**Background**

An online toy brand wants a small camera quadcopter for first-time pilots aged about ten and up. It flies indoors and over short grass in dry, calm weather. Beginners crash often, and most returns are for something that broke in the post or in the first week. It is a cheap product that must still look complete and fly straight from the box. It records pictures for later; no live view is needed.

**Goals**

- Fly for at least 0.12 h (7 minutes) on a charge, hovering on about 12 W.
- Lift at least 1.5 times its own weight on a full charge.
- Record stills and video on a removable microSD card.
- Let the pilot tell nose from tail, also at dusk.
- Let the owner change the cell and take off the camera without tools.
- Let the owner replace the parts that crashes break most often, and a worn motor, with only a small screwdriver.
- Reach the buyer whole, with nothing shaken loose by shocks of 20 times its weight.

**Constraints**

- Volume: 100,000 a year.
- Size: within 360 × 360 mm over the turning rotors, and 60 mm high.
- Flying mass: under 120 g.
- Supply: one 3.7 V rechargeable cell, to suit the brand's charger.
- Radio: 2.4 GHz, with control out to 70 m.
- Hard landing: 20 N, at worst all on one corner. Upside down, 5 N on the top of each rotor.
- Safety: all rotors stop when the craft is switched off, when the signal is lost and when a rotor is blocked.
- Processes, materials and suppliers are open.

**Design reasoning**

**What seven minutes and one bad landing ask**

1. **Loads.** I estimate 90 to 105 g flying mass and use 105 g in the sums. Each rotor then lifts 105 / 4 = 26 g in hover. The 20 N landing is about twenty times the weight. On one foot, 109.5 mm from the middle, it bends the arm's root by 20 × (109.5 − 39.8) = 1,390 N·mm at the outer arm screw.

**Large propellers on small motors**

2. **Propeller size.** The propellers are 144 mm across on shafts 176 mm apart. This leaves 32 mm between neighbouring discs and spans about 320 mm. Propellers of half that diameter would need twice the air power for the same lift. Hover would take over 20 W, and a 2.2 Wh cell would be flat in under 7 minutes. The rest of the 360 mm is not needed, since hover already comes to 12 W.

3. **Geared drive.** Hover takes about 2.7 mN·m at 4,000 rpm. A coreless 8.5 × 20 mm motor gives 0.77 mN·m per ampere. Driving the propeller directly, it would draw 2.7 / 0.77 + 0.12 = 3.6 A and turn 0.7 × 3.6² = 9 W into heat. One 10 : 65 spur stage brings this down to 2.7 / (0.77 × 6.5 × 0.85) + 0.12 = 0.75 A.

4. **Torque in hand.** At the 1.8 A limit each rotor gets 0.77 × 1.68 × 6.5 × 0.85 = 7.1 mN·m. Full speed, 5,600 rpm, needs 2.7 × (5,600 / 4,000)² = 5.3 mN·m.

5. **Teeth.** Module 0.4 puts the motor 15 mm from the shaft. The ten-tooth pinion has a profile shift of +0.3 against undercut, and the wheel has −0.3, which keeps the 15 mm. The wheel is acetal and the pinion nylon, so they run dry.

6. **Shaft and bearings.** A hardened 1.96 mm shaft runs in two oil-filled bronze bushes, 12 mm between centres. The teeth push with at most 7.1 / (13 × cos 20°) = 0.58 N, so plain bushes are enough. A snap-on retainer carries the 0.5 N of thrust. Rotors on one diagonal turn alike and the other pair turns the other way, so their reaction torques cancel.

**From foot to frame**

7. **Separate arms.** One moulding for frame, arms and pods would save up to sixteen screws, but one cracked arm would then scrap a part about 206 mm square and mean moving all four drives. Four equal arms and four equal pods also need only one mould each.

8. **Arm.** It is an upturned trough in PA6-GF30, about 11 mm wide with 1.1 mm skirts. It droops outward, so the blades pass more than 14 mm above it; an arm level with its root would leave under 7 mm near the hub. In the one-foot landing it is bent by 20 × (109.5 − 43) = 1,330 N·mm where it leaves the frame. Its section modulus there is about 16.6 mm³, so I estimate 1,330 / 16.6 = 80 MPa. That rules out ABS, which bears about 40 MPa; damp PA6-GF30 bears 110. The roof has no slot along its middle: one would save 0.2 g an arm, but bring its corner to an estimated 113 MPa.

9. **Pod.** One ABS moulding holds the motor, both bushes, the gear tray and the foot's spigot, so one mould sets the 15 mm gear distance. The foot sits under the motor, 9.7 mm from the nearest pod screw; under the propeller shaft it would be 24.7 mm away. The pod's lug is a channel inside the arm's tip, which resists rolling as well as bending. Its floor is 2 mm thick. With 1.6 mm, the one-foot landing would put an estimated 41 MPa on the boss edge, and ABS bears 40. The 0.4 mm more underneath raises the lug's section modulus from 9.1 to 10.8 mm³, which leaves 41 × 9.1 / 10.8 = 35 MPa.

10. **Parts meant to bend.** Propellers, canopy and pod covers are polypropylene. The feet are EPDM.

**A body round a removable cell**

11. **Frame.** A 1 mm PA6-GF30 deck carries a battery tunnel, with ribs beside and under each arm's root. The tunnel interrupts the deck just where the arms' bending crosses it, so two roof ribs bridge it.

12. **Cell.** The 25 × 42 × 7.5 mm cell is taped into a drawer that slides in from the tail, with 0.8 mm left for swelling. A cell fixed inside the canopy would save the latch, but changing it would take a screwdriver. With its cell the drawer weighs about 17.5 g, so a shock of 20 times its weight puts 3.4 N on the latch.

13. **Camera.** It slides onto hooks under the cradle, behind a sprung catch. The card stands 3 mm out at the rear. The owner pulls a plug in the belly before sliding the camera off.

14. **Nose and tail.** Propellers, lenses and pod covers are green in front. Behind, the propellers are black and the lenses and covers clear. One lamp shines outward under each arm.

**Current, leads and stopping**

15. **Supply.** Hover draws 4 × 0.75 A for the motors and 0.25 A for the rest, about 3.3 A or 12 W. Flying 0.12 h takes 0.4 Ah of the cell's 0.6 Ah. The battery plug is rated at 9 A against 7.5 A at full throttle. Each motor has its own 2 A plug, used at up to 1.8 A; that rating is for thicker wire, so its heating is to be tested.

16. **Leads.** Motor leads lie under the arm's roof, pinched behind pegs, with the lamp leads beside them. A 31 mm aerial, a quarter wave at 2.4 GHz, lies under the canopy.

17. **Stopping.** The slide switch feeds only the board's logic and the camera, 0.2 A, so a 0.5 A switch will do. When it is off, resistors hold the motor transistors shut. Firmware must hold each motor to 1.8 A, cut all four when a rotor is blocked for 0.3 s, and cut them on loss of signal.

**Making 100,000 a year**

- Plastic pieces are injection moulded in two-part moulds without slides. All hollows therefore open up or down, and the cradle has windows over its camera hooks.
- Shafts are headed from wire, rolled, hardened and ground. Bushes are sintered.
- Feet and board dampers are moulded in rubber.
- The flight board is an FR4 circuit board with the controller, a six-axis sensor and the 2.4 GHz radio.
- All 33 screws are 1.4 mm thread-forming screws into moulded holes.
- Bought: motors, cell, camera module, card, lamps, connectors, switch, retainers and screws.

**Assembly and service**

1. Press pinions on motors and shafts into gears.
2. Press the bushes into each pod. Pass the motor's plug down the bore and out of the slot, then push the motor in. Drop in the gear and shaft and snap on the retainer.
3. Screw the pod to its arm, lay the leads behind their pegs, and fit lamp, cover and foot.
4. Screw the arms to the frame, with a lens under each outer screw.
5. Fit the board on its dampers and plug in the leads.
6. Seat the sockets and switch, then screw on the cradle and the canopy.
7. Slide in the camera and the cell, then screw on the propellers.

A propeller comes off with one screw. An arm needs the cell out, the canopy off, its plugs pulled and four screws out; its lamp is glued in and changes with it.

A bare motor would have to be pushed out of its pod with a rod. The spare motor is therefore sold ready-built in a pod with its gear and shaft, in one version for each way of turning, from the first day of sales. It costs more than a bare motor. To fit it, the owner takes out the cell, pulls the arm's plugs and undoes eight screws: three for the canopy, two for the arm, two for the pod and one for the propeller. Foot, cover and propeller move to the new pod.

**Check against the brief**

| Target | Verdict |
|---|---|
| 0.12 h, about 12 W | 12 W and two thirds of the cell on paper; to be tested |
| Lift 1.5 times weight | 4 × 50 / 105 = 1.9 estimated on a full cell; to be tested |
| Stills and video on microSD | Met by the bought module |
| Nose told from tail | Met by colour; lamps to be tested at dusk |
| Cell and camera without tools | Met; thumb force on the latches to be tested |
| Common breakages and motors with a screwdriver | Met for propeller and arm, and for the motor by the spare that is sold ready-built in its pod; canopy, arm and propeller still have to come off for it |
| Arrives whole, 20 times weight | To be tested by parcel drops; the motors are held by press fit alone, whose grip after creep has to be worked out against 5.65 g × 20 = 1.1 N each, and the cell's latch has to hold 3.4 N. Its barb is square-faced, and that pull lifts it by an estimated 0.1 mm at most, of the 0.9 mm by which it overlaps its bar |
| 360 × 360 × 60 mm | Met: about 320 × 320 × 53.4 mm |
| Under 120 g | 90 to 105 g estimated; to be weighed |
| 3.7 V cell | Met for the voltage, with one 3.7 V cell; its fit to the brand's charger isn't shown, and plug and charging current have to be matched to the charger's data |
| 2.4 GHz, 70 m | To be tested |
| 20 N on one corner | Met on paper for arm and pod: an estimated 80 MPa in the arm against 110 for damp nylon, and 35 MPa at the pod lug's boss edge against 40; both are to be tested with the frame before release, and the frame's own stress round the battery tunnel is still to be calculated |
| 5 N on each rotor | Pod lug estimated at 24 MPa against 40; whole drive to be tested |
| Rotors stop | To be tested with the firmware |
| Dry use over grass | To be tested; the gears are open to grit and hair, so the tray needs a cover, which isn't in the model yet |
| Cheap | Not costed |

design.py (build123d, millimetres) builds the pieces and their assembly, and ends with product, the parts list, where each made piece names the folder of its shop programs. Its other words: bodies: what moves as one, the first standing still; joins: how the copies of a body hold; joints: a tree, each at 0 in the pose drawn; couples: gears, screws, belts and cables; cables: drawn only; order: each copy with the way it comes from, and how far; show: about six seconds of the product at work; yearly: how many are made in a year; spec: the ratings, loads, sizes and flows of such a product; drives: what moves each axis; balances: it walks, flies, swims or balances. Part 1 of 2:

FILE: design.py
"""Geared toy camera quadcopter, 32 cm. The nose points to -y; the craft stands on its four feet."""
import math
from bisect import bisect
from functools import cache
from itertools import accumulate

from build123d import *


# ---------------------------------------------------------------- layout
SPAN = 320
PROP_R = 72
PITCH = SPAN - 2 * PROP_R  # between neighbouring shafts
REACH = PITCH / math.sqrt(2)  # from the middle to a shaft
ARMS = (225, 315, 45, 135)  # front right, front left, rear left, rear right, as the pilot sits
SPINS = (1, -1, 1, -1)  # 1 is anticlockwise from above
BLADE_ANGLES = (61, 128, 48, 135)
WALL, THIN, CANOPY_WALL, COVER_WALL, CASE_WALL = 1.0, 0.9, 0.8, 0.75, 1.1
DRAFT = 1
FIT = 0.2  # between mouldings that must pass each other

# thread-forming screws
SCREW_D, SCREW_HEAD_D, SCREW_HEAD_H = 1.4, 2.7, 1.15
SHORT_SCREW, LONG_SCREW = 4, 5
COLLAR_D, COLLAR_T = 4.4, 0.35  # of a washer head
PILOT_D, CLEAR_D, BOSS_D, WELL_D, CUP_D = 1.1, 1.6, 3.2, 3.3, 5.3
PILOT_DEPTH, TIP_ROOM = 3.6, 0.6

# ---------------------------------------------------------------- rotor drive (origin on the propeller shaft, +x outward)
MODULE, GEAR_TEETH, PINION_TEETH, SHIFT = 0.4, 65, 10, 0.3  # module and tooth counts
GEAR_THINNING, PINION_THINNING = 0.08, 0.04  # together the backlash
RATIO = GEAR_TEETH / PINION_TEETH
MOTOR_X = -MODULE * (GEAR_TEETH + PINION_TEETH) / 2
GEAR_Z, GEAR_WIDTH, GEAR_RIM_R = 37.8, 2.2, 10.6
SPOKES, SPOKE_W, SPOKE_ANGLE = 3, 4.4, 30
SPOKE_T = 1.1
STEM_D, STEM_TOP, STEM_FLATS, FLAT_H = 4.2, 49.8, 3.4, 2.8  # the gear's stem drives the propeller
CONE_D, CONE_H = 6.4, 2
PINION_Z, PINION_WIDTH, PINION_BORE = 37.5, 4, 0.96  # pressed on the motor's 1 mm shaft, which asks for 0.95 to 0.97
MOTOR_D, MOTOR_L, MOTOR_SHAFT_D, MOTOR_SHAFT_L, MOTOR_NOSE_D = 8.5, 20, 1.0, 5, 3.0  # coreless motor 8520
MOTOR_Z = 36.6  # its front face
BUSH_BORE, BUSH_D, BUSH_L = 2, 5, 2
SERRATIONS, SERRATION_ROOT_D, SERRATION_D = 16, BUSH_D - 0.06, BUSH_D + 0.08
TUBE_D, TUBE_Z, TUBE_TOP, TUBE_BORE = 7.8, 23.2, 37, 4.3
UPPER_BUSH_Z, LOWER_BUSH_Z = TUBE_TOP + 0.1 - BUSH_L, TUBE_Z - 0.1
THRUST_Z = UPPER_BUSH_Z + BUSH_L  # the gear's boss rests here
GROOVE_D, GROOVE_W, CLIP_D, CLIP_T = 1.5, 0.45, 4, 0.4  # DIN 6799 size 1.5
END_PLAY = 0.4  # outlasts the stack of gear, pod and two bushes
CLIP_Z = LOWER_BUSH_Z - END_PLAY - CLIP_T
SHAFT_D, SHAFT_Z, SHAFT_TOP, KNURL_D, KNURL_Z = BUSH_BORE - 0.04, CLIP_Z - 0.9, 44.4, 2, 38.2
TAIL_D, TAIL_TOP, POINT = 1.85, CLIP_Z + GROOVE_W + 0.15, 0.25  # under the retainer's usual 2, so that the groove can be rolled

# propeller
HUB_D, HUB_Z, HEAD_D, HEAD_Z, HUB_TOP, HUB_WEB = 7.2, 42.3, 8.2, 49.6, 53.4, 1.2
EDGE_LAND, CAMBER = 0.55, 0.07
# blade stations: radius, leading edge y and z, trailing edge y and z, thickness
BLADE_ROOT = [(2.6, 1.9, 51.7, -1.9, 50.6, 2.0), (7.2, 2.6, 51.9, -4.4, 49.3, 1.6), (11.8, 2.9, 52.0, -8.7, 46.7, 1.35), (16.5, 3.1, 52.0, -13.8, 43.6, 1.2)]
BLADE_SPAN = [BLADE_ROOT[-1], (35, 3.8, 51.3, -10.9, 46.3, 1.05), (53.5, 4.2, 50.7, -8.0, 48.4, 0.9), (PROP_R, 4.5, 50.4, -5.1, 49.7, 0.8)]
TIP_ROUND = 3.5  # at the leading corner

# pod
TRAY_R, TRAY_NOSE_R, TRAY_Z, TRAY_FLOOR, TRAY_TOP, TRAY_WALL = 15.2, 6.2, 35.4, THIN, 38.4, THIN
HORN_Z, GUARD_Z = 41.2, 37.2
SLEEVE_R, SLEEVE_Z, SLEEVE_FLOOR, SLEEVE_BORE = 6.0, 7, 1.1, 9.8
SLEEVE_WAIST_R, SLEEVE_FOOT_R, SEAT_Z = 5.62, 5.0, MOTOR_Z - MOTOR_L
SLEEVE_LEAN = math.degrees(math.atan2(SLEEVE_WAIST_R - SLEEVE_FOOT_R, SEAT_Z - SLEEVE_Z))
GRIP_RIBS, GRIP_D, LEDGE_D = (55, 125, 235, 305), MOTOR_D - 0.1, 6.8  # the motor asks for a grip of 8.4 to 8.5
WEB_HALF, SLOT_HALF, WEB_X, WEB_FOOT_X = 3.3, 2.3, -7, -8.2
VENT_X0, VENT_X1, VENT_Z = -8.2, -4.3, 27.5
LEAD_SLOT_X, LEAD_SLOT_HALF, LEAD_SLOT_TOP = MOTOR_X - 2.6, 3.2, 15.6
PAD_X, LUG_HALF, LUG_Z, LUG_TOP = MOTOR_X - TRAY_NOSE_R - 0.1, 2.75, 16.4, 18.4  # a channel that reaches into the arm
LUG_SCREWS, LUG_END, LUG_TROUGH, LUG_PLAY = (-24.7, -28.9), -31, BOSS_D / 2 + 0.1, 0.05
SPUR_X, SPUR_TOP = -22.9, 29  # the channel's flanges rise above the arm as two spurs
TRAY_GUSSETS, SLEEVE_GUSSETS = (0, 100, 260), [(58, 11), (85, 7.5)]  # angles round the tube; angle and reach round the sleeve
SPIGOT_D, SPIGOT_Z, SPIGOT_BORE = 3.8, 2.4, 1.6
FOOT_D = 8.2
COVER_Z, COVER_TOP = SLEEVE_Z - COVER_WALL, LUG_Z - FIT
COVER_BULGE, DUCT_HALF, DUCT_Z, DUCT_CORNER, DUCT_LEAN = 8.1, 4.9, 8.4, 1.9, 2
COVER_EDGE = [(2.4, 0), (2.4, 8.8), (-3, COVER_TOP)]  # from the motor's axis
HOOK_X, HOOK_HALF, HOOK_TOP, BARB, BARB_HALF = WEB_FOOT_X - MOTOR_X + 0.35, 2.4, 10.6, 0.4, 1.4

# ---------------------------------------------------------------- arm (origin in the middle of the craft, +x outward)
RIM = 31  # top of the deck: arms and canopy stand on it
ARM_HALF, ARM_CROWN, ARM_FLANK, ARM_WALL = 5.4, 2.7, 3, 1.1
ARM_ROOT, STUB_END, ARM_END = 26, 43, 105.5
ARM_UNDER = [(STUB_END, RIM), (46, 30), (52, 28.4), (62, 26.4), (72, 24.2), (83, 22.0), (94, 19.8), (110, 16.7)]  # where it leaves the frame, the arm carries a 20 N landing at 80 MPa
ARM_TOP = [(20, 37.2), (38, 36.7), (48, 35.5), (58, 33.7), (68, 31.1), (78, 28.5), (88, 26.0), (98, 23.6), (110, 21.1)]
FLANK_GROOVES, GROOVE_Y, FLANK_GROOVE_DEPTH = [(84, 85.5), (89, 94), (96, 100)], (3.3, 4.4), 0.25
ARM_SCREWS, ROOF_START, KEY_HALF = (33.6, 39.8), 30.8, 4.2
CLIP_STATIONS, LEAD_Y, LEAD_DROP = (36.7, 63, 75, 87), 3.8, 4  # the motor leads lie this far out and under the crown
PEG_L, PEG_Y, LEAD_PINCH = 2, 2.6, 0.05
LAMP_X, LAMP_Z, LAMP_D, LAMP_LEGS = 52, 29, 3, 4
LENS = [(STUB_END + FIT, 5.2, 6.2), (46, 5.4, 7.2), (50, 5.5, 7.7), (55, 5.6, 7.9), (61, 5.7, 7.8)]  # station, half width, depth
LENS_BASE, LENS_WALL, TAB_HALF, TAB_T = RIM + 1, 1.0, 2.4, 1.1

# ---------------------------------------------------------------- canopy: rows of station, half width, top
COCKPIT = [(-52, 2.6, 33.2), (-51, 5.6, 35.4), (-48, 9.4, 38.6), (-43, 12.6, 42.2), (-36, 15.3, 45.6), (-26, 17.6, 48.5), (-14, 19.1, 50.2), (0, 19.7, 50.5), (13, 19.7, 49.8)]
TAIL = [(3, 18.0, 48.6), (14, 18.0, 48.3), (26, 17.6, 47.2), (40, 16.6, 44.6), (51, 15.8, 41.4)]
FRONT_SHOULDER = [(13, 9.6, 44.6), (21, 9.2, 44.3), (27, 8.7, 44.0), (31, 8.2, 43.0), (34, 7.8, 41.0)]
REAR_SHOULDER = [(13, 9.4, 46.9), (21, 8.8, 46.5), (28, 8.2, 45.8), (34, 7.6, 45.0)]
FIN = [(0, 1.3, 49.0), (12, 1.6, 50.6), (24, 1.8, 51.1), (33, 1.8, 50.5), (42, 1.7, 48.8)]
FIN_X, FIN_FOOT, FIN_END = 5.8, 40, 41.6
COCKPIT_END, TAIL_END, SHOULDER_END, END_LEAN = 11.5, 50, 32.8, 4
FULLNESS, REAR_FULLNESS, SIDE_LEAN = 2.8, 3.6, 3
# a side window: its upper edge in plan, and its sill from the side
WINDOW_CROWN = [(2.6, -33), (7, -30.8), (10.4, -24), (11.9, -14), (12.4, -2), (13.3, 6.5)]
WINDOW_SILL = [(-50, 39.2), (-37, 42.0), (-21, 43.8), (-9, 44.8), (10, 46.3)]
WINDOW_DEPTH = 0.5
ROOF_VENT = [(-2.9, -27), (2.9, -27), (4.2, -19.5), (-4.2, -19.5)]

# ---------------------------------------------------------------- centre frame and what it carries
DECK_Z = RIM - WALL
CELL_T, CELL_W, CELL_L, CELL_Y = 7.5, 25, 42, -18.2
CELL_Z, SWELLING = 26.6, 0.8  # a pouch may grow by a tenth
DRAWER_Z = CELL_Z - THIN
CRADLE_Z = DRAWER_Z - THIN
BAY_HALF, BAY_FRONT, BAY_TOP, BAY_END = 13, CELL_Y - FIT - WALL, CELL_Z + CELL_T + SWELLING, 33.5
ROOF = BAY_TOP + WALL
CRADLE_SCREWS = [(x, y) for x in (-16, 16) for y in (-6, 6)]
CANOPY_SCREWS = [(0, -38, 39.2), (-8, 35.2, 40), (8, 35.2, 40)]  # x, y, seat
ROOF_WINDOWS, ROOF_WINDOW_HALF = [(-17, 3.5), (7.5, 20.5), (24.3, 31.5)], 8.5
SHELF = [(11, BAY_END), (11, 37), (4.6, 42), (4.6, 47.5)]  # half width, station: it carries the battery socket to the tail's mouth
NOSE_VENTS = [(0.5, -28, 10, 4), (7.5, -26.3, 7, 6)]  # x, y, length, width
CHEEK_Y, CHEEK = ARM_HALF + 0.3, [(31, 1), (26.5, 7.2), (12, 7.2)]  # station, height
KEEL = [(20, 1), (28, 3.6), (33, 3.6), (STUB_END, 1)]  # station, depth
RIB_T, ROOF_RIBS = 1.1, [(5.2, 2.3), (22.4, 3)]  # y, height
SLIT = 1.2  # round a sprung tongue
# the cell's drawer and its latch
DRAWER_HALF, DRAWER_SILL, DRAWER_END, SILL_H, POST_X = BAY_HALF - 0.1, CELL_Y + CELL_L + 1.2, 47, 2.8, 10.3
DRAWER_WINDOWS, DRAWER_WINDOW_HALF = [(-15, 1.5), (4.5, 21.5)], 9
LATCH_HALF, LATCH_T, LATCH_ROOT, LATCH_FACE, LATCH_BARB, THUMB_Y = 4, 1.5, 42, 29.3, 1.0, 36
CRADLE_FRONT, CRADLE_END = BAY_FRONT - 1, 33
CRADLE_WINDOWS = [(8.6, -16.5, -8.5), (8.6, -5, 7), (10.8, 5.5, LATCH_FACE + FIT)]  # half width, front, rear
# flight board
BOARD_W, BOARD_L, BOARD_T, BOARD_Z, BOARD_CORNER = 29, 34, 0.8, 39.4, 2
BOARD_HOLES, BOARD_HOLE_D = [(x, y) for x in (-11.2, 11.2) for y in (-6.5, 6.5)], 4
DAMPER_D, DAMPER_T, DAMPER_BORE, DAMPER_SQUEEZE = 5.4, 0.9, 2.8, 0.2
BOARD_TOP = BOARD_Z + BOARD_T
POST_TOP, STUD_TOP = BOARD_Z - DAMPER_T, BOARD_TOP + DAMPER_T - DAMPER_SQUEEZE
QUARTERS, SOCKET_Y = [(-1, -1), (1, -1), (1, 1), (-1, 1)], 12.55  # side and end of the board for each arm; the row of the sockets' pins
# a motor's connector: JST PH, two ways (S2B-PH-K and PHR-2)
PH_X, PH_PITCH, PH_W, PH_H, PH_BACK, PH_MOUTH, PH_HOLE_D = 5.2, 2, 5.9, 4.8, 1.35, 6.25, 0.75
PH_PLUG_W, PH_PLUG_H, PH_NOSE, PH_END = 4.7, 3.4, 1.4, 8.25
# a lamp's connector: PicoBlade, two ways (53048 and 51021); the camera's has four at the same pitch
SOCKET_X, WAY_PITCH, SOCKET_W, SOCKET_H, SOCKET_BACK, SOCKET_MOUTH, PIN_HOLE_D = 11.3, 1.25, 4.25, 3.5, 1.05, 4.45, 0.5
PLUG_W, PLUG_H, PLUG_NOSE, PLUG_END = 2.9, 2.5, 1.2, 5.5
CAMERA_WAYS = [(k - 1.5) * WAY_PITCH for k in range(4)]
JACK_X, JACK_Y, JACK_W, JACK_L, JACK_DEPTH, JACK_GRIP = 9.6, -36, SOCKET_W + 2 * WAY_PITCH, 6, 3.2, 4.5  # the camera's socket in the belly
SUPPLY_PADS, SUPPLY_HOLE_D = [(-0.9, 11.6), (0.9, 14.4)], 1.2
CAMERA_PADS, SWITCH_PADS = [(-1.35, -11.3), (-0.45, -12.5), (0.45, -11.3), (1.35, -12.5)], [(-1.35, -14.6), (0.15, -14.6)]
AERIAL_PAD, AERIAL_HOLE_D, AERIAL_L = (-12.6, 0), 0.6, 31
POWER_W, POWER_H, POWER_Y, POWER_L, POWER_PITCH, POWER_GRIP = 6.4, 4, 41.5, 7.5, 2, 7  # two-way battery connector with a panel flange
POWER_FLANGE_Y = POWER_Y + 2.5
SWITCH_Y, SWITCH_L, SWITCH_W, SWITCH_H, SWITCH_PITCH, SWITCH_PIN_L = -45, 8.5, 3.7, 3.5, 2.5, 3.2  # slide switch under the nose
LEVER_L, LEVER_X, LEVER_Y, LEVER_TRAVEL = 4, 2, 1.5, 2
# camera
LID_Z = CRADLE_Z - FIT - WALL
CAMERA_HALF, CAMERA_FRONT, CAMERA_REAR, CAMERA_Z, CAMERA_CORNER = 10, -24, 3, LID_Z - 5.7, 2.5
RAIL_HALF, RAIL_HOOKS, RAIL_LEAD, FUNNEL = 11.6, [(-28.5, CRADLE_FRONT), (-16, -10), (-4, 2)], 0.4, 1.2  # each hook's front and rear
CAMERA_SCREWS, CAMERA_SEAT = [(-5.2, -15.5), (5.2, -15.5)], CAMERA_Z + 1.2
MODULE_Z, MODULE_T, OPTIC_Z, OPTIC_D = LID_Z - 2.9, 0.8, LID_Z - 2.4, 3.8
CARD_W, CARD_L, CARD_T, CARD_Z, CARD_PROUD = 11, 15, 0.8, LID_Z - 1.5, 3  # microSD
CARD_Y, HOLDER_HALF = CAMERA_REAR + CARD_PROUD - CARD_L, CARD_W / 2 + 1
CATCH_X, CATCH_ROOT, CATCH_HALF, CATCH_T, CATCH_BARB = -7.2, -37.5, 2.5, 1.4, 0.95
CAMERA_LEAD_X, CAMERA_LEAD_HALF = 5.6, 1.6
MOTOR_WIRE, SIGNAL_WIRE, POWER_WIRE = 0.8, 0.6, 1.3  # over the insulation

UP = (Align.CENTER, Align.CENTER, Align.MIN)
CUT = Mode.SUBTRACT


# ---------------------------------------------------------------- features
def lean(height, degrees=DRAFT):
    return height * math.tan(math.radians(degrees))


def post(x, y, z0, z1, d0, d1=None, mode=Mode.ADD):
    """An upright round feature, d0 across at z0 and d1 at z1."""
    with Locations((x, y, z0)):
        if d1 is None:
            Cylinder(d0 / 2, z1 - z0, align=UP, mode=mode)
        else:
            Cone(d0 / 2, d1 / 2, z1 - z0, align=UP, mode=mode)


def slab(x0, x1, y0, y1, z0, z1, draft=0, corner=0, mode=Mode.ADD):
    """A block of that plan at z0, which runs up or down to z1 and narrows by its draft."""
    with BuildSketch(Plane.XY.offset(z0)) as plan:
        with Locations(((x0 + x1) / 2, (y0 + y1) / 2)):
            if corner:
                RectangleRounded(abs(x1 - x0), abs(y1 - y0), corner)
            else:
                Rectangle(abs(x1 - x0), abs(y1 - y0))
    face = plan.sketch.face()
    extrude(face if z1 > z0 else -face, abs(z1 - z0), taper=draft, mode=mode)


def across(points, half, plane=Plane.XZ, mode=Mode.ADD):
    """A side profile, drawn out to both sides of its plane."""
    with BuildSketch(plane) as side:
        with BuildLine():
            Polyline(*points, close=True)
        make_face()
    extrude(side.sketch, half, both=True, mode=mode)


def upright(angle, x=0):
    """The upright plane that runs out from (x, 0) at that angle."""
    cos, sin = math.cos(math.radians(angle)), math.sin(math.radians(angle))
    return Plane((x, 0, 0), x_dir=(cos, sin, 0), z_dir=(sin, -cos, 0))


def pilot(x, y, mouth, depth):
    """The hole for a thread-forming screw, with its lead-in; a negative depth runs downward."""
    way = math.copysign(1, depth)
    post(x, y, *sorted((mouth, mouth + depth)), PILOT_D, mode=CUT)
    post(x, y, *sorted((mouth, mouth + 0.25 * way)), *(SCREW_D + 0.1, PILOT_D)[::int(way)], mode=CUT)


def smooth(rows, count):
    """Rows at even steps along a curve that passes through the given rows and never overshoots them, each with its rates of change."""
    steps = [math.hypot(b[0] - a[0], max(abs(v - u) for u, v in zip(a[1:], b[1:]))) for a, b in zip(rows, rows[1:])]
    rates = [[(v - u) / h for u, v in zip(a, b)] for a, b, h in zip(rows, rows[1:], steps)]
    slopes = [rates[0], *([2 * p * q / (p + q) if p * q > 0 else 0 for p, q in zip(a, b)] for a, b in zip(rates, rates[1:])), rates[-1]]
    starts = [0, *accumulate(steps)]
    for i in range(count):
        s = starts[-1] * i / (count - 1)
        k = min(bisect(starts, s), len(steps)) - 1
        t, h = (s - starts[k]) / steps[k], steps[k]
        ends = list(zip(rows[k], rows[k + 1], slopes[k], slopes[k + 1]))
        yield ([(1 + 2 * t) * (1 - t) ** 2 * a + t * (1 - t) ** 2 * h * p + t * t * (3 - 2 * t) * b + t * t * (t - 1) * h * q for a, b, p, q in ends],
               [6 * t * (1 - t) * (b - a) / h + (1 - t) * (1 - 3 * t) * p + t * (3 * t - 2) * q for a, b, p, q in ends])


def level(rows, x):
    """The height of a side line at station x."""
    fine = [row for row, _ in smooth(rows, 200)]
    k = min(max(bisect([row[0] for row in fine], x), 1), len(fine) - 1)
    (x0, z0), (x1, z1) = fine[k - 1], fine[k]
    return z0 + (z1 - z0) * (max(x, rows[0][0]) - x0) / (x1 - x0)


def arch(x, half, top, foot, fullness):
    """A section across X: a full arch that stands on z = foot, its sides leaning in for draft."""
    high, spans = top - foot, 16
    tilt = min(lean(high, SIDE_LEAN), 0.3 * half)
    turns = [k * math.pi / 400 for k in range(401)]
    rise = [math.sin(t) ** (2 / fullness) if 0 < k < 400 else 0 for k, t in enumerate(turns)]
    fine = [Vector(x, (half - tilt * r) * math.copysign(abs(math.cos(t)) ** (2 / fullness), math.cos(t)), foot + high * r) for t, r in zip(turns, rise)]
    run = [0, *accumulate((b - a).length for a, b in zip(fine, fine[1:]))]
    spots = [(bisect(run, s := run[-1] * k / spans) - 1, s) for k in range(1, spans)]
    points = [fine[0], *(fine[i] + (fine[i + 1] - fine[i]) * ((s - run[i]) / (run[i + 1] - run[i])) for i, s in spots), fine[-1]]
    ways = [Vector(0, -tilt, way * high).normalized() * (run[-1] / spans) for way in (1, -1)]
    return Wire([Edge.make_spline(points, ways, parameters=list(range(spans + 1)), scale=False), Edge.make_line(fine[-1], fine[0])])


def vault(rows, inset=0.0, foot=RIM - 0.5, fullness=FULLNESS, count=10):
    """A smooth body along X through rows of station, half width and top, or the same body drawn in by inset."""
    sections = []
    for (x, half, top), (dx, *rates) in smooth(rows, count):
        slopes = [rate / dx for rate in rates]
        steepest = max(slopes, key=abs)
        shift = inset * steepest / math.hypot(1, steepest)
        half, top = (size + slope * shift - inset * math.hypot(1, slope) for size, slope in zip((half, top), slopes))
        sections.append(arch(x + shift, half, top, foot, fullness))
    return Solid.make_loft(sections)


def ended(body, x, foot=RIM, way=1):
    """The body, cut off by an end wall that stands at x and leans in."""
    return body.split(Plane((x, 0, foot), z_dir=(way, 0, lean(1, END_LEAN))), Keep.BOTTOM)


def gear_outline(teeth, shift, thinning):
    """Involute teeth of 20 degrees; the first points to +x."""
    pressure = math.radians(20)
    pitch_r = MODULE * teeth / 2
    base_r, tip_r, root_r = pitch_r * math.cos(pressure), pitch_r + MODULE * (1 + shift), pitch_r - MODULE * (1.25 - shift)
    thick = MODULE * (math.pi / 2 + 2 * shift * math.tan(pressure)) - thinning

    def flank(r, tooth, side):
        roll = math.acos(min(base_r / r, 1))
        angle = 2 * math.pi * tooth / teeth + side * (thick / 2 / pitch_r + math.tan(pressure) - pressure - math.tan(roll) + roll)
        return r * math.cos(angle), r * math.sin(angle)

    low_r = max(base_r, root_r)
    radii = (low_r, (low_r + tip_r) / 2, tip_r)
    with BuildSketch() as outline:
        with BuildLine():
            for k in range(teeth):
                for side in (-1, 1):
                    ThreePointArc(*(flank(r, k, side) for r in radii))
                    if root_r < base_r:
                        Line(flank(root_r, k, side), flank(base_r, k, side))
                Line(flank(tip_r, k, -1), flank(tip_r, k, 1))
                Line(flank(root_r, k, 1), flank(root_r, k + 1, -1))
        make_face()
    return outline.sketch


def belt(circles):
    """The outline that a belt takes round circles (x, y, radius), listed anticlockwise."""
    def normal(a, b):
        return math.atan2(b[1] - a[1], b[0] - a[0]) - math.acos((a[2] - b[2]) / math.hypot(b[0] - a[0], b[1] - a[1]))

    def on(c, angle):
        return c[0] + c[2] * math.cos(angle), c[1] + c[2] * math.sin(angle)

    with BuildSketch() as outline:
        with BuildLine():
            for before, here, after in zip(circles[-1:] + circles, circles, circles[1:] + circles[:1]):
                come, go = normal(before, here), normal(here, after)
                ThreePointArc(on(here, come), on(here, come + (go - come) % (2 * math.pi) / 2), on(here, go))
                Line(on(here, go), on(after, go))
        make_face()
    return outline.sketch


# ---------------------------------------------------------------- rotor drive
def blade_section(station, parting=False):
    """A cambered aerofoil with a land at each edge; with parting, all that lies under its middle line."""
    x, nose_y, nose_z, tail_y, tail_z, thick = station
    chord = nose_y - tail_y

    def point(u, side):
        swell = max(4 * u * (1 - u), 0) * (1.2 - 0.4 * u)
        return Vector(x, nose_y - chord * u, nose_z + (tail_z - nose_z) * u + 4 * CAMBER * chord * u * (1 - u) + side * (EDGE_LAND + (thick - EDGE_LAND) * swell) / 2)

    shares = [k / 4 for k in range(5)]
    if parting:
        shares = [-0.1, *shares[1:-1], 1.1]
        upper = [point(u, 0) for u in shares]
        lower = [Vector(x, p.Y + way * 0.6, HUB_Z - 2) for p, way in ((upper[0], 1), (upper[-1], -1))]
        under = Edge.make_line(*lower[::-1])
    else:
        upper, lower = ([point(u, side) for u in shares] for side in (1, -1))
        under = Edge.make_spline(lower[::-1], parameters=shares)
    return Wire([Edge.make_spline(upper, parameters=shares), Edge.make_line(upper[-1], lower[-1]), under, Edge.make_line(lower[0], upper[0])])


def blade(parting=False):
    return [Solid.make_loft([blade_section(station, parting) for station in stations]) for stations in (BLADE_ROOT, BLADE_SPAN)]


@cache
def make_propeller_ccw():
    halves = blade()
    with BuildPart() as propeller:
        post(0, 0, HEAD_Z, HUB_TOP, HEAD_D)
        fillet(propeller.edges().sort_by(Axis.Z)[-1], 0.9)
        post(0, 0, HUB_Z, HEAD_Z, HUB_D - 2 * lean(HEAD_Z - HUB_Z), HUB_D)
        with PolarLocations(0, 2):
            for half in halves:
                add(half)
        with BuildSketch() as tips:
            with Locations((PROP_R - TIP_ROUND, BLADE_SPAN[-1][1] + 0.3 - TIP_ROUND)):
                Rectangle(2 * TIP_ROUND, 2 * TIP_ROUND, align=(Align.MIN, Align.MIN))
                Circle(TIP_ROUND + 0.1, mode=CUT)
            add(tips.sketch_local, rotation=180)
        extrude(amount=HUB_TOP, mode=CUT)
        # socket for the gear's stem, with two driving flats
        flats_z = STEM_TOP - FLAT_H + 0.2
        post(0, 0, HUB_Z, flats_z, STEM_D + 0.25, STEM_D + 0.1, mode=CUT)
        post(0, 0, HUB_Z, HUB_Z + 0.3, STEM_D + 0.7, STEM_D + 0.1, mode=CUT)
        with BuildSketch(Plane.XY.offset(flats_z)):
            Circle(STEM_D / 2 + 0.05)
            Rectangle(2 * STEM_D, STEM_FLATS + 0.15, mode=Mode.INTERSECT)
        extrude(amount=STEM_TOP - flats_z, mode=CUT)
        post(0, 0, STEM_TOP, HUB_TOP, CLEAR_D, mode=CUT)
        post(0, 0, STEM_TOP + HUB_WEB, HUB_TOP, WELL_D, mode=CUT)
    return propeller.part


def make_propeller_cw():
    with BuildPart() as propeller:
        add(make_propeller_ccw())
        mirror(about=Plane.XZ, mode=Mode.REPLACE)
    return propeller.part


def make_gear():
    teeth, top, flats_z = gear_outline(GEAR_TEETH, -SHIFT, GEAR_THINNING), GEAR_Z + GEAR_WIDTH, STEM_TOP - FLAT_H
    with BuildPart() as gear:
        with BuildSketch(Plane.XY.offset(GEAR_Z)):
            add(teeth)
        extrude(amount=GEAR_WIDTH)
        with BuildSketch(Plane.XY.offset(GEAR_Z)) as openings:
            Circle(GEAR_RIM_R)
            with PolarLocations(GEAR_RIM_R / 2, SPOKES, SPOKE_ANGLE):
                Rectangle(GEAR_RIM_R + 1, SPOKE_W, mode=CUT)
            Circle(CONE_D / 2 + 0.6, mode=CUT)
            fillet(openings.vertices(), 1.2)
        extrude(amount=GEAR_WIDTH, mode=CUT)
        with BuildSketch(Plane.XY.offset(GEAR_Z)):
            Circle(GEAR_RIM_R)
            Circle(CONE_D / 2 - 0.4, mode=CUT)
        extrude(amount=GEAR_WIDTH - SPOKE_T, mode=CUT)
        post(0, 0, THRUST_Z, GEAR_Z, STEM_D)
        post(0, 0, top, top + CONE_H, CONE_D, STEM_D + 0.1)
        post(0, 0, top + CONE_H, STEM_TOP, STEM_D + 0.1, STEM_D - 0.1)
        for side in (-1, 1):
            slab(-STEM_D, STEM_D, side * STEM_FLATS / 2, side * STEM_D, flats_z, STEM_TOP, mode=CUT)
        post(0, 0, THRUST_Z, SHAFT_TOP, KNURL_D - 0.08, mode=CUT)
        post(0, 0, THRUST_Z, THRUST_Z + 0.3, KNURL_D + 0.4, KNURL_D - 0.08, mode=CUT)
        pilot(0, 0, STEM_TOP, SHAFT_TOP - STEM_TOP)
    return gear.part


def make_pinion():
    teeth = gear_outline(PINION_TEETH, SHIFT, PINION_THINNING)
    with BuildPart() as pinion:
        with BuildSketch(Plane.XY.offset(PINION_Z)):
            add(teeth)
        extrude(amount=PINION_WIDTH)
        post(0, 0, PINION_Z, PINION_Z + PINION_WIDTH, PINION_BORE, mode=CUT)
        post(0, 0, PINION_Z, PINION_Z + 0.3, MOTOR_SHAFT_D + 0.4, PINION_BORE, mode=CUT)
    return pinion.part


def make_shaft():
    """Ground journal, a straight knurl for the gear and a groove for the retainer."""
    with BuildPart() as shaft:
        post(0, 0, SHAFT_Z, TAIL_TOP, TAIL_D)
        post(0, 0, TAIL_TOP, KNURL_Z, SHAFT_D)
        post(0, 0, KNURL_Z, SHAFT_TOP, KNURL_D)
        ends = shaft.edges().filter_by(GeomType.CIRCLE).sort_by(Axis.Z)
        chamfer([ends[0], ends[-1]], POINT)
        with BuildSketch(Plane.XY.offset(CLIP_Z)):
            Circle(SHAFT_D)
            Circle(GROOVE_D / 2, mode=CUT)
        extrude(amount=GROOVE_W, mode=CUT)
    return shaft.part


def bush_outline():
    step = 360 / SERRATIONS
    corners = [(d / 2, (k + share) * step) for k in range(SERRATIONS) for d, share in ((SERRATION_D, -0.12), (SERRATION_D, 0.12), (SERRATION_ROOT_D, 0.3), (SERRATION_ROOT_D, 0.7))]
    with BuildSketch() as outline:
        Polygon(*((r * math.cos(math.radians(angle)), r * math.sin(math.radians(angle))) for r, angle in corners), align=None)
    return outline.sketch


def make_bush():
    """Oil-filled bronze, serrated to bite into its moulded seat, whose chamfer leads it in."""
    outline = bush_outline()
    with BuildPart() as bush:
        extrude(outline, BUSH_L)
        post(0, 0, 0, BUSH_L, BUSH_BORE, mode=CUT)
    return bush.part


@cache
def pod_hollows():
    """The motor's bore with its cooling slot and vent, all open to the top."""
    floor, top = SLEEVE_Z + SLEEVE_FLOOR, TRAY_Z + TRAY_FLOOR
    with BuildPart() as hollows:
        slab(MOTOR_X, VENT_X1 + 2, -SLOT_HALF, SLOT_HALF, top, floor, draft=0.5)
        across([(MOTOR_X, top), (VENT_X1, top), (VENT_X1 - 0.2, TUBE_Z), (WEB_X, TUBE_Z), (WEB_FOOT_X, SLEEVE_Z), (MOTOR_X, SLEEVE_Z)], WEB_HALF, mode=Mode.INTERSECT)
        slab(VENT_X0, VENT_X1, -WEB_HALF - 0.3, WEB_HALF + 0.3, top, VENT_Z, draft=1.5)
        waist = SLEEVE_BORE - 2 * lean(top - SEAT_Z, 0.6)
        post(MOTOR_X, 0, SEAT_Z, top, waist, SLEEVE_BORE)
        post(MOTOR_X, 0, floor, SEAT_Z, waist - 2 * lean(SEAT_Z - floor, SLEEVE_LEAN), waist)
    return hollows.part


@cache
def lead_slot():
    with BuildPart() as slot:
        slab(LEAD_SLOT_X - 6, LEAD_SLOT_X, -LEAD_SLOT_HALF, LEAD_SLOT_HALF, SLEEVE_Z, LEAD_SLOT_TOP, draft=DRAFT)
    return slot.part


def grip_rib(angle):
    """A crush rib in the motor's bore: its ridge is upright, its flanks have draft, its top leads the motor in and its foot runs out in the tapering wall."""
    ridge, deep = GRIP_D / 2, SLEEVE_BORE / 2 + 0.15
    levels = [(SLEEVE_Z + SLEEVE_FLOOR, ridge, deep - 0.3, 0.43), (TRAY_Z - 1, ridge, deep, 0.08), (TRAY_Z + 0.6, deep - 0.2, deep, 0.06)]  # height, face, back, half width
    sections = [Wire.make_polygon([(r, -half, z), (back, -half - 0.7 * (back - r), z), (back, half + 0.7 * (back - r), z), (r, half, z)]) for z, r, back, half in levels]
    add(Rot(0, 0, angle) * Solid.make_loft(sections, ruled=True))


def gusset(x, angle, r0, r1, depth):
    """A drafted rib under the tray, from radius r0 out to r1 about (x, 0)."""
    sections = [Wire.make_polygon([(r0, -half, z), (r, -half, z), (r, half, z), (r0, half, z)]) for z, r, half in ((TRAY_Z, r1, 0.55), (TRAY_Z - depth, r0 + 0.2, 0.45))]
    add(Pos(x, 0, 0) * Rot(0, 0, angle) * Solid.make_loft(sections, ruled=True))


@cache
def pad_width():
    """The lug's width, carried up to the tray and widening for draft."""
    top = TRAY_Z + TRAY_FLOOR
    half = LUG_HALF + lean(top - LUG_Z, 0.6)
    with BuildPart() as strip:
        across([(-LUG_HALF, LUG_Z), (LUG_HALF, LUG_Z), (half, top), (-half, top)], 8, Plane.YZ.offset(PAD_X - 6))
    return strip.part


def pod_lug():
    """A channel: its floor seats on the arm's two bosses, and its flanges wedge under the arm's flanks against rolling."""
    top, inside_arm = TRAY_Z + TRAY_FLOOR, Pos(-REACH, 0, 0) * arm_body(ARM_WALL + LUG_PLAY)
    with BuildPart() as lug:
        across([(LUG_END, LUG_Z), (PAD_X, LUG_Z), (PAD_X, SPUR_TOP), (LUG_END + 6, SPUR_TOP), (LUG_END, LUG_TOP + 0.5)], 2 * LUG_HALF)
        add(inside_arm, mode=Mode.INTERSECT)
        across([(SPUR_X - 0.1, LUG_Z), (PAD_X + 0.5, LUG_Z), (PAD_X + 0.5, SPUR_TOP), (PAD_X, SPUR_TOP), (SPUR_X, level(ARM_TOP, REACH + SPUR_X))], 2 * LUG_HALF)
        slab(LUG_END - 1, PAD_X + 1, -LUG_TROUGH, LUG_TROUGH, LUG_TOP, SPUR_TOP + 1, draft=-0.6, mode=CUT)
        across([(PAD_X, top), (PAD_X - 0.25, LUG_Z), (PAD_X + 2, LUG_Z), (PAD_X + 1.6, top)], 2 * LUG_HALF)
        add(pad_width(), mode=Mode.INTERSECT)
        for x in LUG_SCREWS:
            post(x, 0, LUG_Z, LUG_TOP, CLEAR_D, mode=CUT)
    return lug.part


def make_pod():
    floor = SLEEVE_Z + SLEEVE_FLOOR
    outer, inner = (belt([(0, 0, TRAY_R - wall), (MOTOR_X, 0, TRAY_NOSE_R - wall)]) for wall in (0, TRAY_WALL))
    with BuildPart() as web:
        slab(MOTOR_X, 0, -WEB_HALF, WEB_HALF, TRAY_Z, SLEEVE_Z, draft=0.6)
        across([(MOTOR_X, TRAY_Z), (-1.5, TRAY_Z), (-1.5, TUBE_Z), (WEB_X, TUBE_Z), (WEB_FOOT_X, SLEEVE_Z), (MOTOR_X, SLEEVE_Z)], 2 * WEB_HALF, mode=Mode.INTERSECT)
    with BuildPart() as ribs:
        for angle in GRIP_RIBS:
            grip_rib(angle)
        for side in (-1, 1):
            slab(-0.65, 0.65, side * (LEDGE_D / 2 - 0.2), side * SLEEVE_BORE / 2, floor, SEAT_Z, draft=0.6)
    lug = pod_lug()
    with BuildPart() as pod:
        # gear tray, whose wall rises to a horn on each side of the pinion
        extrude(Pos(0, 0, TRAY_Z) * outer, HORN_Z - TRAY_Z, taper=DRAFT)
        extrude(-(Pos(0, 0, HORN_Z) * inner).face(), HORN_Z - TRAY_Z - TRAY_FLOOR, taper=DRAFT, mode=CUT)
        across([(20, TRAY_TOP), (MOTOR_X + 5, TRAY_TOP), (MOTOR_X + 0.6, HORN_Z - 0.1), (MOTOR_X - 0.6, HORN_Z - 0.1), (MOTOR_X - 3.5, GUARD_Z), (-25, GUARD_Z), (-25, 45), (20, 45)], 20, mode=CUT)
        # motor sleeve, bearing tube and the webs between them
        post(MOTOR_X, 0, SEAT_Z, TRAY_Z, 2 * SLEEVE_WAIST_R, 2 * SLEEVE_R)
        post(MOTOR_X, 0, SLEEVE_Z, SEAT_Z, 2 * SLEEVE_FOOT_R, 2 * SLEEVE_WAIST_R)
        post(0, 0, TUBE_Z, TRAY_Z, TUBE_D - 2 * lean(TRAY_Z - TUBE_Z), TUBE_D)
        post(0, 0, TRAY_Z, TUBE_TOP, TUBE_D - 0.4)
        add(web.part)
        for angle in TRAY_GUSSETS:
            gusset(0, angle, TUBE_D / 2 - 0.6, TRAY_R - 2, 2.8)
        for angle, reach in SLEEVE_GUSSETS:
            for side in (-1, 1):
                gusset(MOTOR_X, side * angle, SLEEVE_R - 0.7, reach, 6.5)
        add(lug)
        add(pod_hollows(), mode=CUT)
        with Locations((MOTOR_X, 0, 0)):
            add(ribs.part)
        add(lead_slot(), mode=CUT)
        # spigot for the foot, bored through for the rod that pushes a worn motor out
        post(MOTOR_X, 0, SPIGOT_Z + 0.4, SLEEVE_Z, SPIGOT_D - 0.1, SPIGOT_D)
        post(MOTOR_X, 0, SPIGOT_Z, SPIGOT_Z + 0.4, SPIGOT_D - 0.8, SPIGOT_D - 0.1)
        post(MOTOR_X, 0, SPIGOT_Z, floor, SPIGOT_BORE, SPIGOT_BORE + 0.15, mode=CUT)
        # bush seats
        post(0, 0, TUBE_Z, UPPER_BUSH_Z, TUBE_BORE + 0.27, TUBE_BORE, mode=CUT)
        post(0, 0, UPPER_BUSH_Z, TUBE_TOP, BUSH_D, mode=CUT)
        post(0, 0, TUBE_Z, LOWER_BUSH_Z + BUSH_L, BUSH_D, mode=CUT)
        post(0, 0, TUBE_TOP - 0.3, TUBE_TOP, BUSH_D, BUSH_D + 0.5, mode=CUT)
        post(0, 0, TUBE_Z, TUBE_Z + 0.3, BUSH_D + 0.5, BUSH_D, mode=CUT)
    return pod.part


@cache
def cover_body(wall=0.0):
    """A round cup, and a square duct for the leads that ends a little higher; with wall, the room inside."""
    foot_r = SLEEVE_FOOT_R + FIT + COVER_WALL - wall - lean(COVER_WALL - wall, SLEEVE_LEAN)
    with BuildPart() as duct:
        slab(wall - COVER_BULGE, 0, wall - DUCT_HALF, DUCT_HALF - wall, COVER_TOP, DUCT_Z + wall, draft=DUCT_LEAN, corner=DUCT_CORNER - wall)
        fillet(duct.faces().sort_by(Axis.Z)[0].edges(), 1.3 - wall)
    with BuildPart() as body:
        post(0, 0, COVER_Z + wall, COVER_TOP, 2 * foot_r, 2 * (foot_r + lean(COVER_TOP - COVER_Z - wall, SLEEVE_LEAN)))
        if not wall:
            fillet(body.faces().sort_by(Axis.Z)[0].edges(), COVER_WALL)
        add(duct.part)
    return body.part


def make_pod_cover():
    """A translucent cup over the motor's leads; its origin is on the motor's axis."""
    outer, inner = cover_body(), cover_body(COVER_WALL)
    ledge = SLEEVE_Z + SLEEVE_FLOOR + 0.05
    with BuildPart() as cover:
        add(outer)
        add(inner, mode=CUT)
        across([*COVER_EDGE, (COVER_EDGE[-1][0], 20), (12, 20), (12, 0)], 12, mode=CUT)
        # tongue and hook that catch on the pod's floor
        across([(0, COVER_Z), (HOOK_X + 0.5, COVER_Z), (HOOK_X + 1.1, COVER_Z + 0.6), (HOOK_X + 1.15, HOOK_TOP), (HOOK_X + 0.15, HOOK_TOP), (HOOK_X, SLEEVE_Z), (0, SLEEVE_Z)], HOOK_HALF)
        slab(HOOK_X - 1.5, HOOK_X, -BARB_HALF, BARB_HALF, COVER_Z, SLEEVE_Z, mode=CUT)
        tip = HOOK_X - 0.25 - BARB
        across([(tip, ledge), (HOOK_X + 0.5, ledge), (HOOK_X + 0.5, HOOK_TOP), (HOOK_X + 0.15, HOOK_TOP), (tip, ledge + 0.5)], BARB_HALF)
        across([(HOOK_X + 0.8, SLEEVE_Z), (HOOK_X + 2, ledge + 0.6), (HOOK_X + 2.1, HOOK_TOP), (HOOK_X + 0.8, HOOK_TOP)], COVER_WALL / 2)  # nail rib
        post(0, 0, COVER_Z, SLEEVE_Z, SPIGOT_D + 0.2, mode=CUT)
    return cover.part


def make_foot():
    with BuildPart() as foot:
        post(0, 0, 0, COVER_Z, FOOT_D)
        fillet(foot.edges().sort_by(Axis.Z)[0], FOOT_D / 2 - 0.7)
        post(0, 0, SPIGOT_Z - 0.2, COVER_Z, SPIGOT_D - 0.3, mode=CUT)  # stretched over the pod's spigot
        post(0, 0, COVER_Z - 0.4, COVER_Z, SPIGOT_D - 0.3, SPIGOT_D + 0.4, mode=CUT)
    return foot.part


# ---------------------------------------------------------------- arm
def arm_section(x, inset=0.0):
    """A roof: thin flat crown, sloping flanks and upright skirts, drawn long to be trimmed by the arm's underside."""
    top = level(ARM_TOP, x)
    right = [(ARM_HALF + 0.2 - inset, top - 10), (ARM_HALF - 0.2 - inset, top - ARM_FLANK - 0.38 * inset), (ARM_CROWN - 0.6 * inset, top - 0.84 * inset)]
    return Wire.make_polygon([(x, y, z) for y, z in right] + [(x, -y, z) for y, z in right[::-1]])


@cache
def arm_body(inset=0.0):
    stations = range(ARM_TOP[0][0], ARM_TOP[-1][0] + 1, 10)
    return Solid.make_loft([arm_section(x, inset) for x in stations])


@cache
def under_arm(lift=0.0):
    """All that lies below the arm's drooping lower edge."""
    line = [(x, z + lift) for x, z in ARM_UNDER]
    with BuildPart() as below:
        with BuildSketch(Plane.XZ):
            with BuildLine():
                Spline(*line, tangents=[(1, -0.1), (1, -0.19)])
                Polyline(line[-1], (150, line[-1][1]), (150, -20), (-10, -20), (-10, RIM + lift), line[0])
            make_face()
        extrude(amount=40, both=True)
    return below.part


@cache
def arm_root_relief():
    """The roof stops short of the root, where the leads climb out."""
    with BuildPart() as relief:
        across([(0, 0), (ARM_ROOT, 0), (ARM_ROOT, RIM + 2), (ROOF_START - 1, RIM + 2.6), (ROOF_START, 40), (0, 40)], 10)
    return relief.part


def lead_clip(x, side):
    """A peg beside the skirt: the motor lead is pressed up between them, and its insulation is pinched by an eighth."""
    top, face = level(ARM_TOP, x), LEAD_Y - MOTOR_WIRE / 2 + LEAD_PINCH
    lead_z = top - LEAD_DROP
    profile = [(PEG_Y, top - 0.7), (face, top - 1.4), (face, lead_z - 0.5), (face - 0.3, lead_z - 0.95), (PEG_Y + 0.04, lead_z - 0.95)]
    across([(side * y, z) for y, z in profile], PEG_L / 2, Plane.YZ.offset(x))


def make_arm():
    motor_x, pod_screws = REACH + MOTOR_X, [REACH + x for x in LUG_SCREWS]
    with BuildPart() as grooves:
        for x0, x1 in FLANK_GROOVES:
            for side in (-1, 1):
                slab(x0, x1, *(side * y for y in GROOVE_Y), level(ARM_TOP, x1) - ARM_FLANK - 1, RIM)
        add(arm_body(FLANK_GROOVE_DEPTH), mode=CUT)
    with BuildPart() as arm:
        add(arm_body())
        add(arm_body(ARM_WALL), mode=CUT)
        add(under_arm(), mode=CUT)
        add(arm_root_relief(), mode=CUT)
        add(grooves.part, mode=CUT)
        # the tip is hollowed to clear the pod's sleeve, and takes its spurs
        post(motor_x, 0, 0, 40, 2 * TRAY_NOSE_R, mode=CUT)
        slab(ARM_END, ARM_END + 10, -10, 10, 0, 40, mode=CUT)
        slab(REACH + SPUR_X - FIT, motor_x, -LUG_HALF - FIT, LUG_HALF + FIT, 0, 40, mode=CUT)
        # screw bosses and the lamp's seat
        slab(*pod_screws, -0.55, 0.55, level(ARM_TOP, pod_screws[0]) - 0.1, LUG_TOP + 0.5, draft=0.6)
        for stations, seat, depth in ((ARM_SCREWS, RIM, PILOT_DEPTH), (pod_screws, LUG_TOP, LONG_SCREW + LUG_Z - LUG_TOP + TIP_ROOM)):
            for x in stations:
                post(x, 0, seat, level(ARM_TOP, x) - 0.5, BOSS_D - 0.15, BOSS_D)
                pilot(x, 0, seat, depth)
        across([(ARM_SCREWS[1] + 1, RIM), (STUB_END + 2, RIM), *((x, level(ARM_TOP, x) - 0.6) for x in (LAMP_X, STUB_END + 2, ARM_SCREWS[1] + 1))], THIN / 2)  # rib over the stub's end
        slab(LAMP_X + 1, LAMP_X + 2.5, -2.6, 2.6, level(ARM_TOP, LAMP_X + 2) - 0.7, LAMP_Z - 1.2, draft=0.6)
        with BuildSketch(Plane.YZ.offset(LAMP_X)):
            with Locations((0, LAMP_Z - 2)):
                SlotCenterToCenter(4, LAMP_D + 0.05, rotation=90)
        extrude(amount=3, mode=CUT)
        for x in CLIP_STATIONS:
            for side in (-1, 1):
                lead_clip(x, side)
    return arm.part


@cache
def lens_body(inset=0.0):
    rows = [(LENS[0][0] - 1.5, LENS[0][1], LENS[0][2] - 1.2), *LENS[1:]]
    body = ended(ended(vault(rows, inset, foot=0, fullness=3), LENS[-1][0] - 0.6 - inset, foot=0), LENS[0][0] + inset, foot=0, way=-1)
    return Location((0, 0, LENS_BASE), (180, 0, 0)) * body


def make_lamp_lens():
    with BuildPart() as lens:
        add(lens_body())
        add(lens_body(LENS_WALL), mode=CUT)
        add(under_arm(), mode=Mode.INTERSECT)
        with BuildSketch(Plane.XY.offset(DECK_Z - TAB_T)):  # tab under the arm's outer screw
            with Locations((ARM_SCREWS[1], 0)):
                Circle(TAB_HALF)
                Rectangle(STUB_END + 0.8 - ARM_SCREWS[1], 2 * TAB_HALF, align=(Align.MIN, Align.CENTER))
                Circle(CLEAR_D / 2, mode=CUT)
        extrude(amount=TAB_T)
    return lens.part


# ---------------------------------------------------------------- canopy
def lengthwise(body):
    return Rot(0, 0, 90) * body


@cache
def cockpit(inset):
    return lengthwise(ended(vault(COCKPIT, inset, count=24), COCKPIT_END - inset))


def window_prisms(grow):
    """What lies outside the crown's edge and above the sill, on both sides."""
    crown = [(x - grow, y + grow * (1.6 if y > 0 else y < -25)) for x, y in WINDOW_CROWN]
    sill = [(y, z - grow) for y, z in WINDOW_SILL]
    front, wide, high = sill[0][0] + 1, 25, 55
    with BuildPart() as prisms:
        with BuildSketch(Plane.XY.offset(RIM)):
            with BuildLine():
                Spline(*crown)
                Polyline(crown[-1], (wide, crown[-1][1]), (wide, front), (crown[0][0], front), crown[0])
            make_face()
            mirror(about=Plane.YZ)
        extrude(amount=high - RIM)
        with BuildSketch(Plane.YZ):
            with BuildLine():
                Spline(*sill)
                Polyline(sill[-1], (sill[-1][0], RIM), (sill[0][0], RIM), sill[0])
            make_face()
        extrude(amount=wide, both=True, mode=CUT)
    return prisms.part


@cache
def canopy_body(inset=0.0):
    """Cockpit with sunk side windows, tail and four shoulders as one body; with inset, the room inside, open to the rear."""
    windows = window_prisms(inset).cut(cockpit(inset + WINDOW_DEPTH))
    tail, front, rear = vault(TAIL, inset), vault(FRONT_SHOULDER, inset), vault(REAR_SHOULDER, inset, fullness=REAR_FULLNESS)
    shoulders = [Rot(0, 0, angle) * ended(front if angle > 180 else rear, SHOULDER_END - inset) for angle in ARMS]
    with BuildPart() as body:
        add(cockpit(inset))
        add(windows, mode=CUT)
        add(lengthwise(ended(tail, TAIL_END)))
        for shoulder in shoulders:
            add(shoulder)
        split(bisect_by=Plane.XY.offset(RIM))
    return body.part


@cache
def canopy_openings():
    """The notches for the arms, open downward."""
    top = level(ARM_TOP, SHOULDER_END - 2) + FIT
    right = [(ARM_HALF + 0.15 + FIT, RIM - 1), (ARM_HALF - 0.15 + FIT, top - ARM_FLANK), (ARM_CROWN + FIT, top)]
    with BuildPart() as openings:
        for angle in ARMS:
            across(right + [(-y, z) for y, z in right[::-1]], 2, upright(angle + 90).offset(SHOULDER_END - 0.7))
    return openings.part


@cache
def canopy_skin(inset=0.0):
    """The body with its two fins, which are cored out where they stand high."""
    fin = ended(vault(FIN, inset, foot=FIN_FOOT, fullness=3), FIN_END - inset)
    if inset:
        fin = ended(fin, COCKPIT_END + 2, way=-1)
    with BuildPart() as skin:
        add(canopy_body(inset))
        with Locations((-FIN_X, 0, 0), (FIN_X, 0, 0)):
            add(lengthwise(fin))
    return skin.part


@cache
def canopy_room():
    """The room under the canopy, less its three screw bosses and the ribs that hold the battery socket and the switch down."""
    room = canopy_skin(CANOPY_WALL)
    with BuildPart() as fittings:
        for x, y, seat in CANOPY_SCREWS:
            post(x, y, seat, seat + 11, BOSS_D - 0.1, BOSS_D + 0.25)
            pilot(x, y, seat, PILOT_DEPTH)
        slab(-2.5, 2.5, POWER_FLANGE_Y + 1, POWER_FLANGE_Y + 2.15, ROOF + 11.5, ROOF + POWER_H + FIT, draft=0.6)
        for way in (-1, 1):
            slab(way * (SWITCH_PITCH + 0.9), way * (SWITCH_PITCH + 1.95), SWITCH_Y - 1.5, SWITCH_Y + 1.5, RIM + 12, RIM + SWITCH_H + 0.1, draft=0.6)
    return room - fittings.part

@cache
def roof_vent():
    with BuildPart() as vent:
        with BuildSketch(Plane.XY.offset(RIM + 12)) as plan:
            Polygon(*ROOF_VENT, align=None)
            fillet(plan.vertices(), 0.8)
        extrude(amount=12)
    return vent.part


def make_canopy():
    skin, room, notches, vent = canopy_skin(), canopy_room(), canopy_openings(), roof_vent()
    with BuildPart() as canopy:
        add(skin)
        add(room, mode=CUT)
        add(notches, mode=CUT)
        add(vent, mode=CUT)
    return canopy.part


# ---------------------------------------------------------------- centre frame, battery cradle and camera
@cache
def frame_hollows():
    """The battery tunnel and the wells of the canopy's screws, open downward."""
    with BuildPart() as hollows:
        slab(-BAY_HALF - FIT, BAY_HALF + FIT, BAY_FRONT - FIT, BAY_END + 25, DECK_Z, BAY_TOP, draft=DRAFT)
        for x, y, seat in CANOPY_SCREWS:
            foot = DECK_Z if y < BAY_FRONT else BAY_TOP
            post(x, y, foot, seat - WALL, WELL_D + 2 * lean(seat - WALL - foot), WELL_D)
    return hollows.part


def rib(points, plane):
    """A drafted rib of that side profile; it is thickest at its first point."""
    low, high = min(z for _, z in points), max(z for _, z in points)
    root, tip = (low, high) if points[0][1] == low else (high, low)
    thin = RIB_T / 2 - lean(high - low, 0.6)
    with BuildPart() as web:
        across(points, RIB_T)
        across([(-RIB_T / 2, root), (RIB_T / 2, root), (thin, tip), (-thin, tip)], 60, Plane.YZ, mode=Mode.INTERSECT)
    return plane.location * Rot(-90, 0, 0) * web.part


@cache
def frame_ribs():
    """Keels under each arm's stub, cheeks beside its root and ribs across the roof carry the arms' bending round the battery tunnel."""
    side = BAY_HALF + FIT + WALL
    keel = [(KEEL[0][0], DECK_Z), *((x, DECK_Z - depth) for x, depth in KEEL), (STUB_END, DECK_Z)]
    cheek = [(CHEEK[0][0], RIM), *((x, RIM + height) for x, height in CHEEK), (CHEEK[-1][0], RIM)]
    webs = [rib(profile, upright(angle).offset(way * y)) for angle in ARMS for way in (-1, 1) for profile, y in ((keel, ARM_HALF - RIB_T / 2), (cheek, CHEEK_Y + RIB_T / 2))]
    beams = [rib([(0.15 - side, ROOF), (side - 0.15, ROOF), (side - 0.3, ROOF + high), (0.3 - side, ROOF + high)], Plane.XZ.offset(-y)) for y, high in ROOF_RIBS]
    with BuildPart() as ribs:
        add(webs)
        slab(-ROOF_WINDOW_HALF - 0.5, ROOF_WINDOW_HALF + 0.5, BAY_FRONT - 5, BAY_END, RIM, POST_TOP, mode=CUT)
        add(beams)
        slab(-side - FIT, side + FIT, BAY_FRONT - 2 * FIT - WALL, BAY_END, CRADLE_Z, DECK_Z, mode=CUT)
    return ribs.part


def camera_hook():
    """It hangs from a sprung tongue of the deck and drops, square-faced, in front of the camera's lid; a thumb lifts it."""
    tip, sections = LID_Z + WALL - CATCH_BARB, []
    for z, length in ((DECK_Z, 2.5), (tip + CATCH_BARB + 0.1, 2.4), (tip, 0.7)):
        half, rear = CATCH_HALF - lean(DECK_Z - z), CAMERA_FRONT - lean(DECK_Z - z, 0.6)
        sections.append(Wire.make_polygon([(CATCH_X + x, y, z) for x, y in ((-half, rear), (half, rear), (half, rear - length), (-half, rear - length))]))
    return Solid.make_loft(sections, ruled=True)
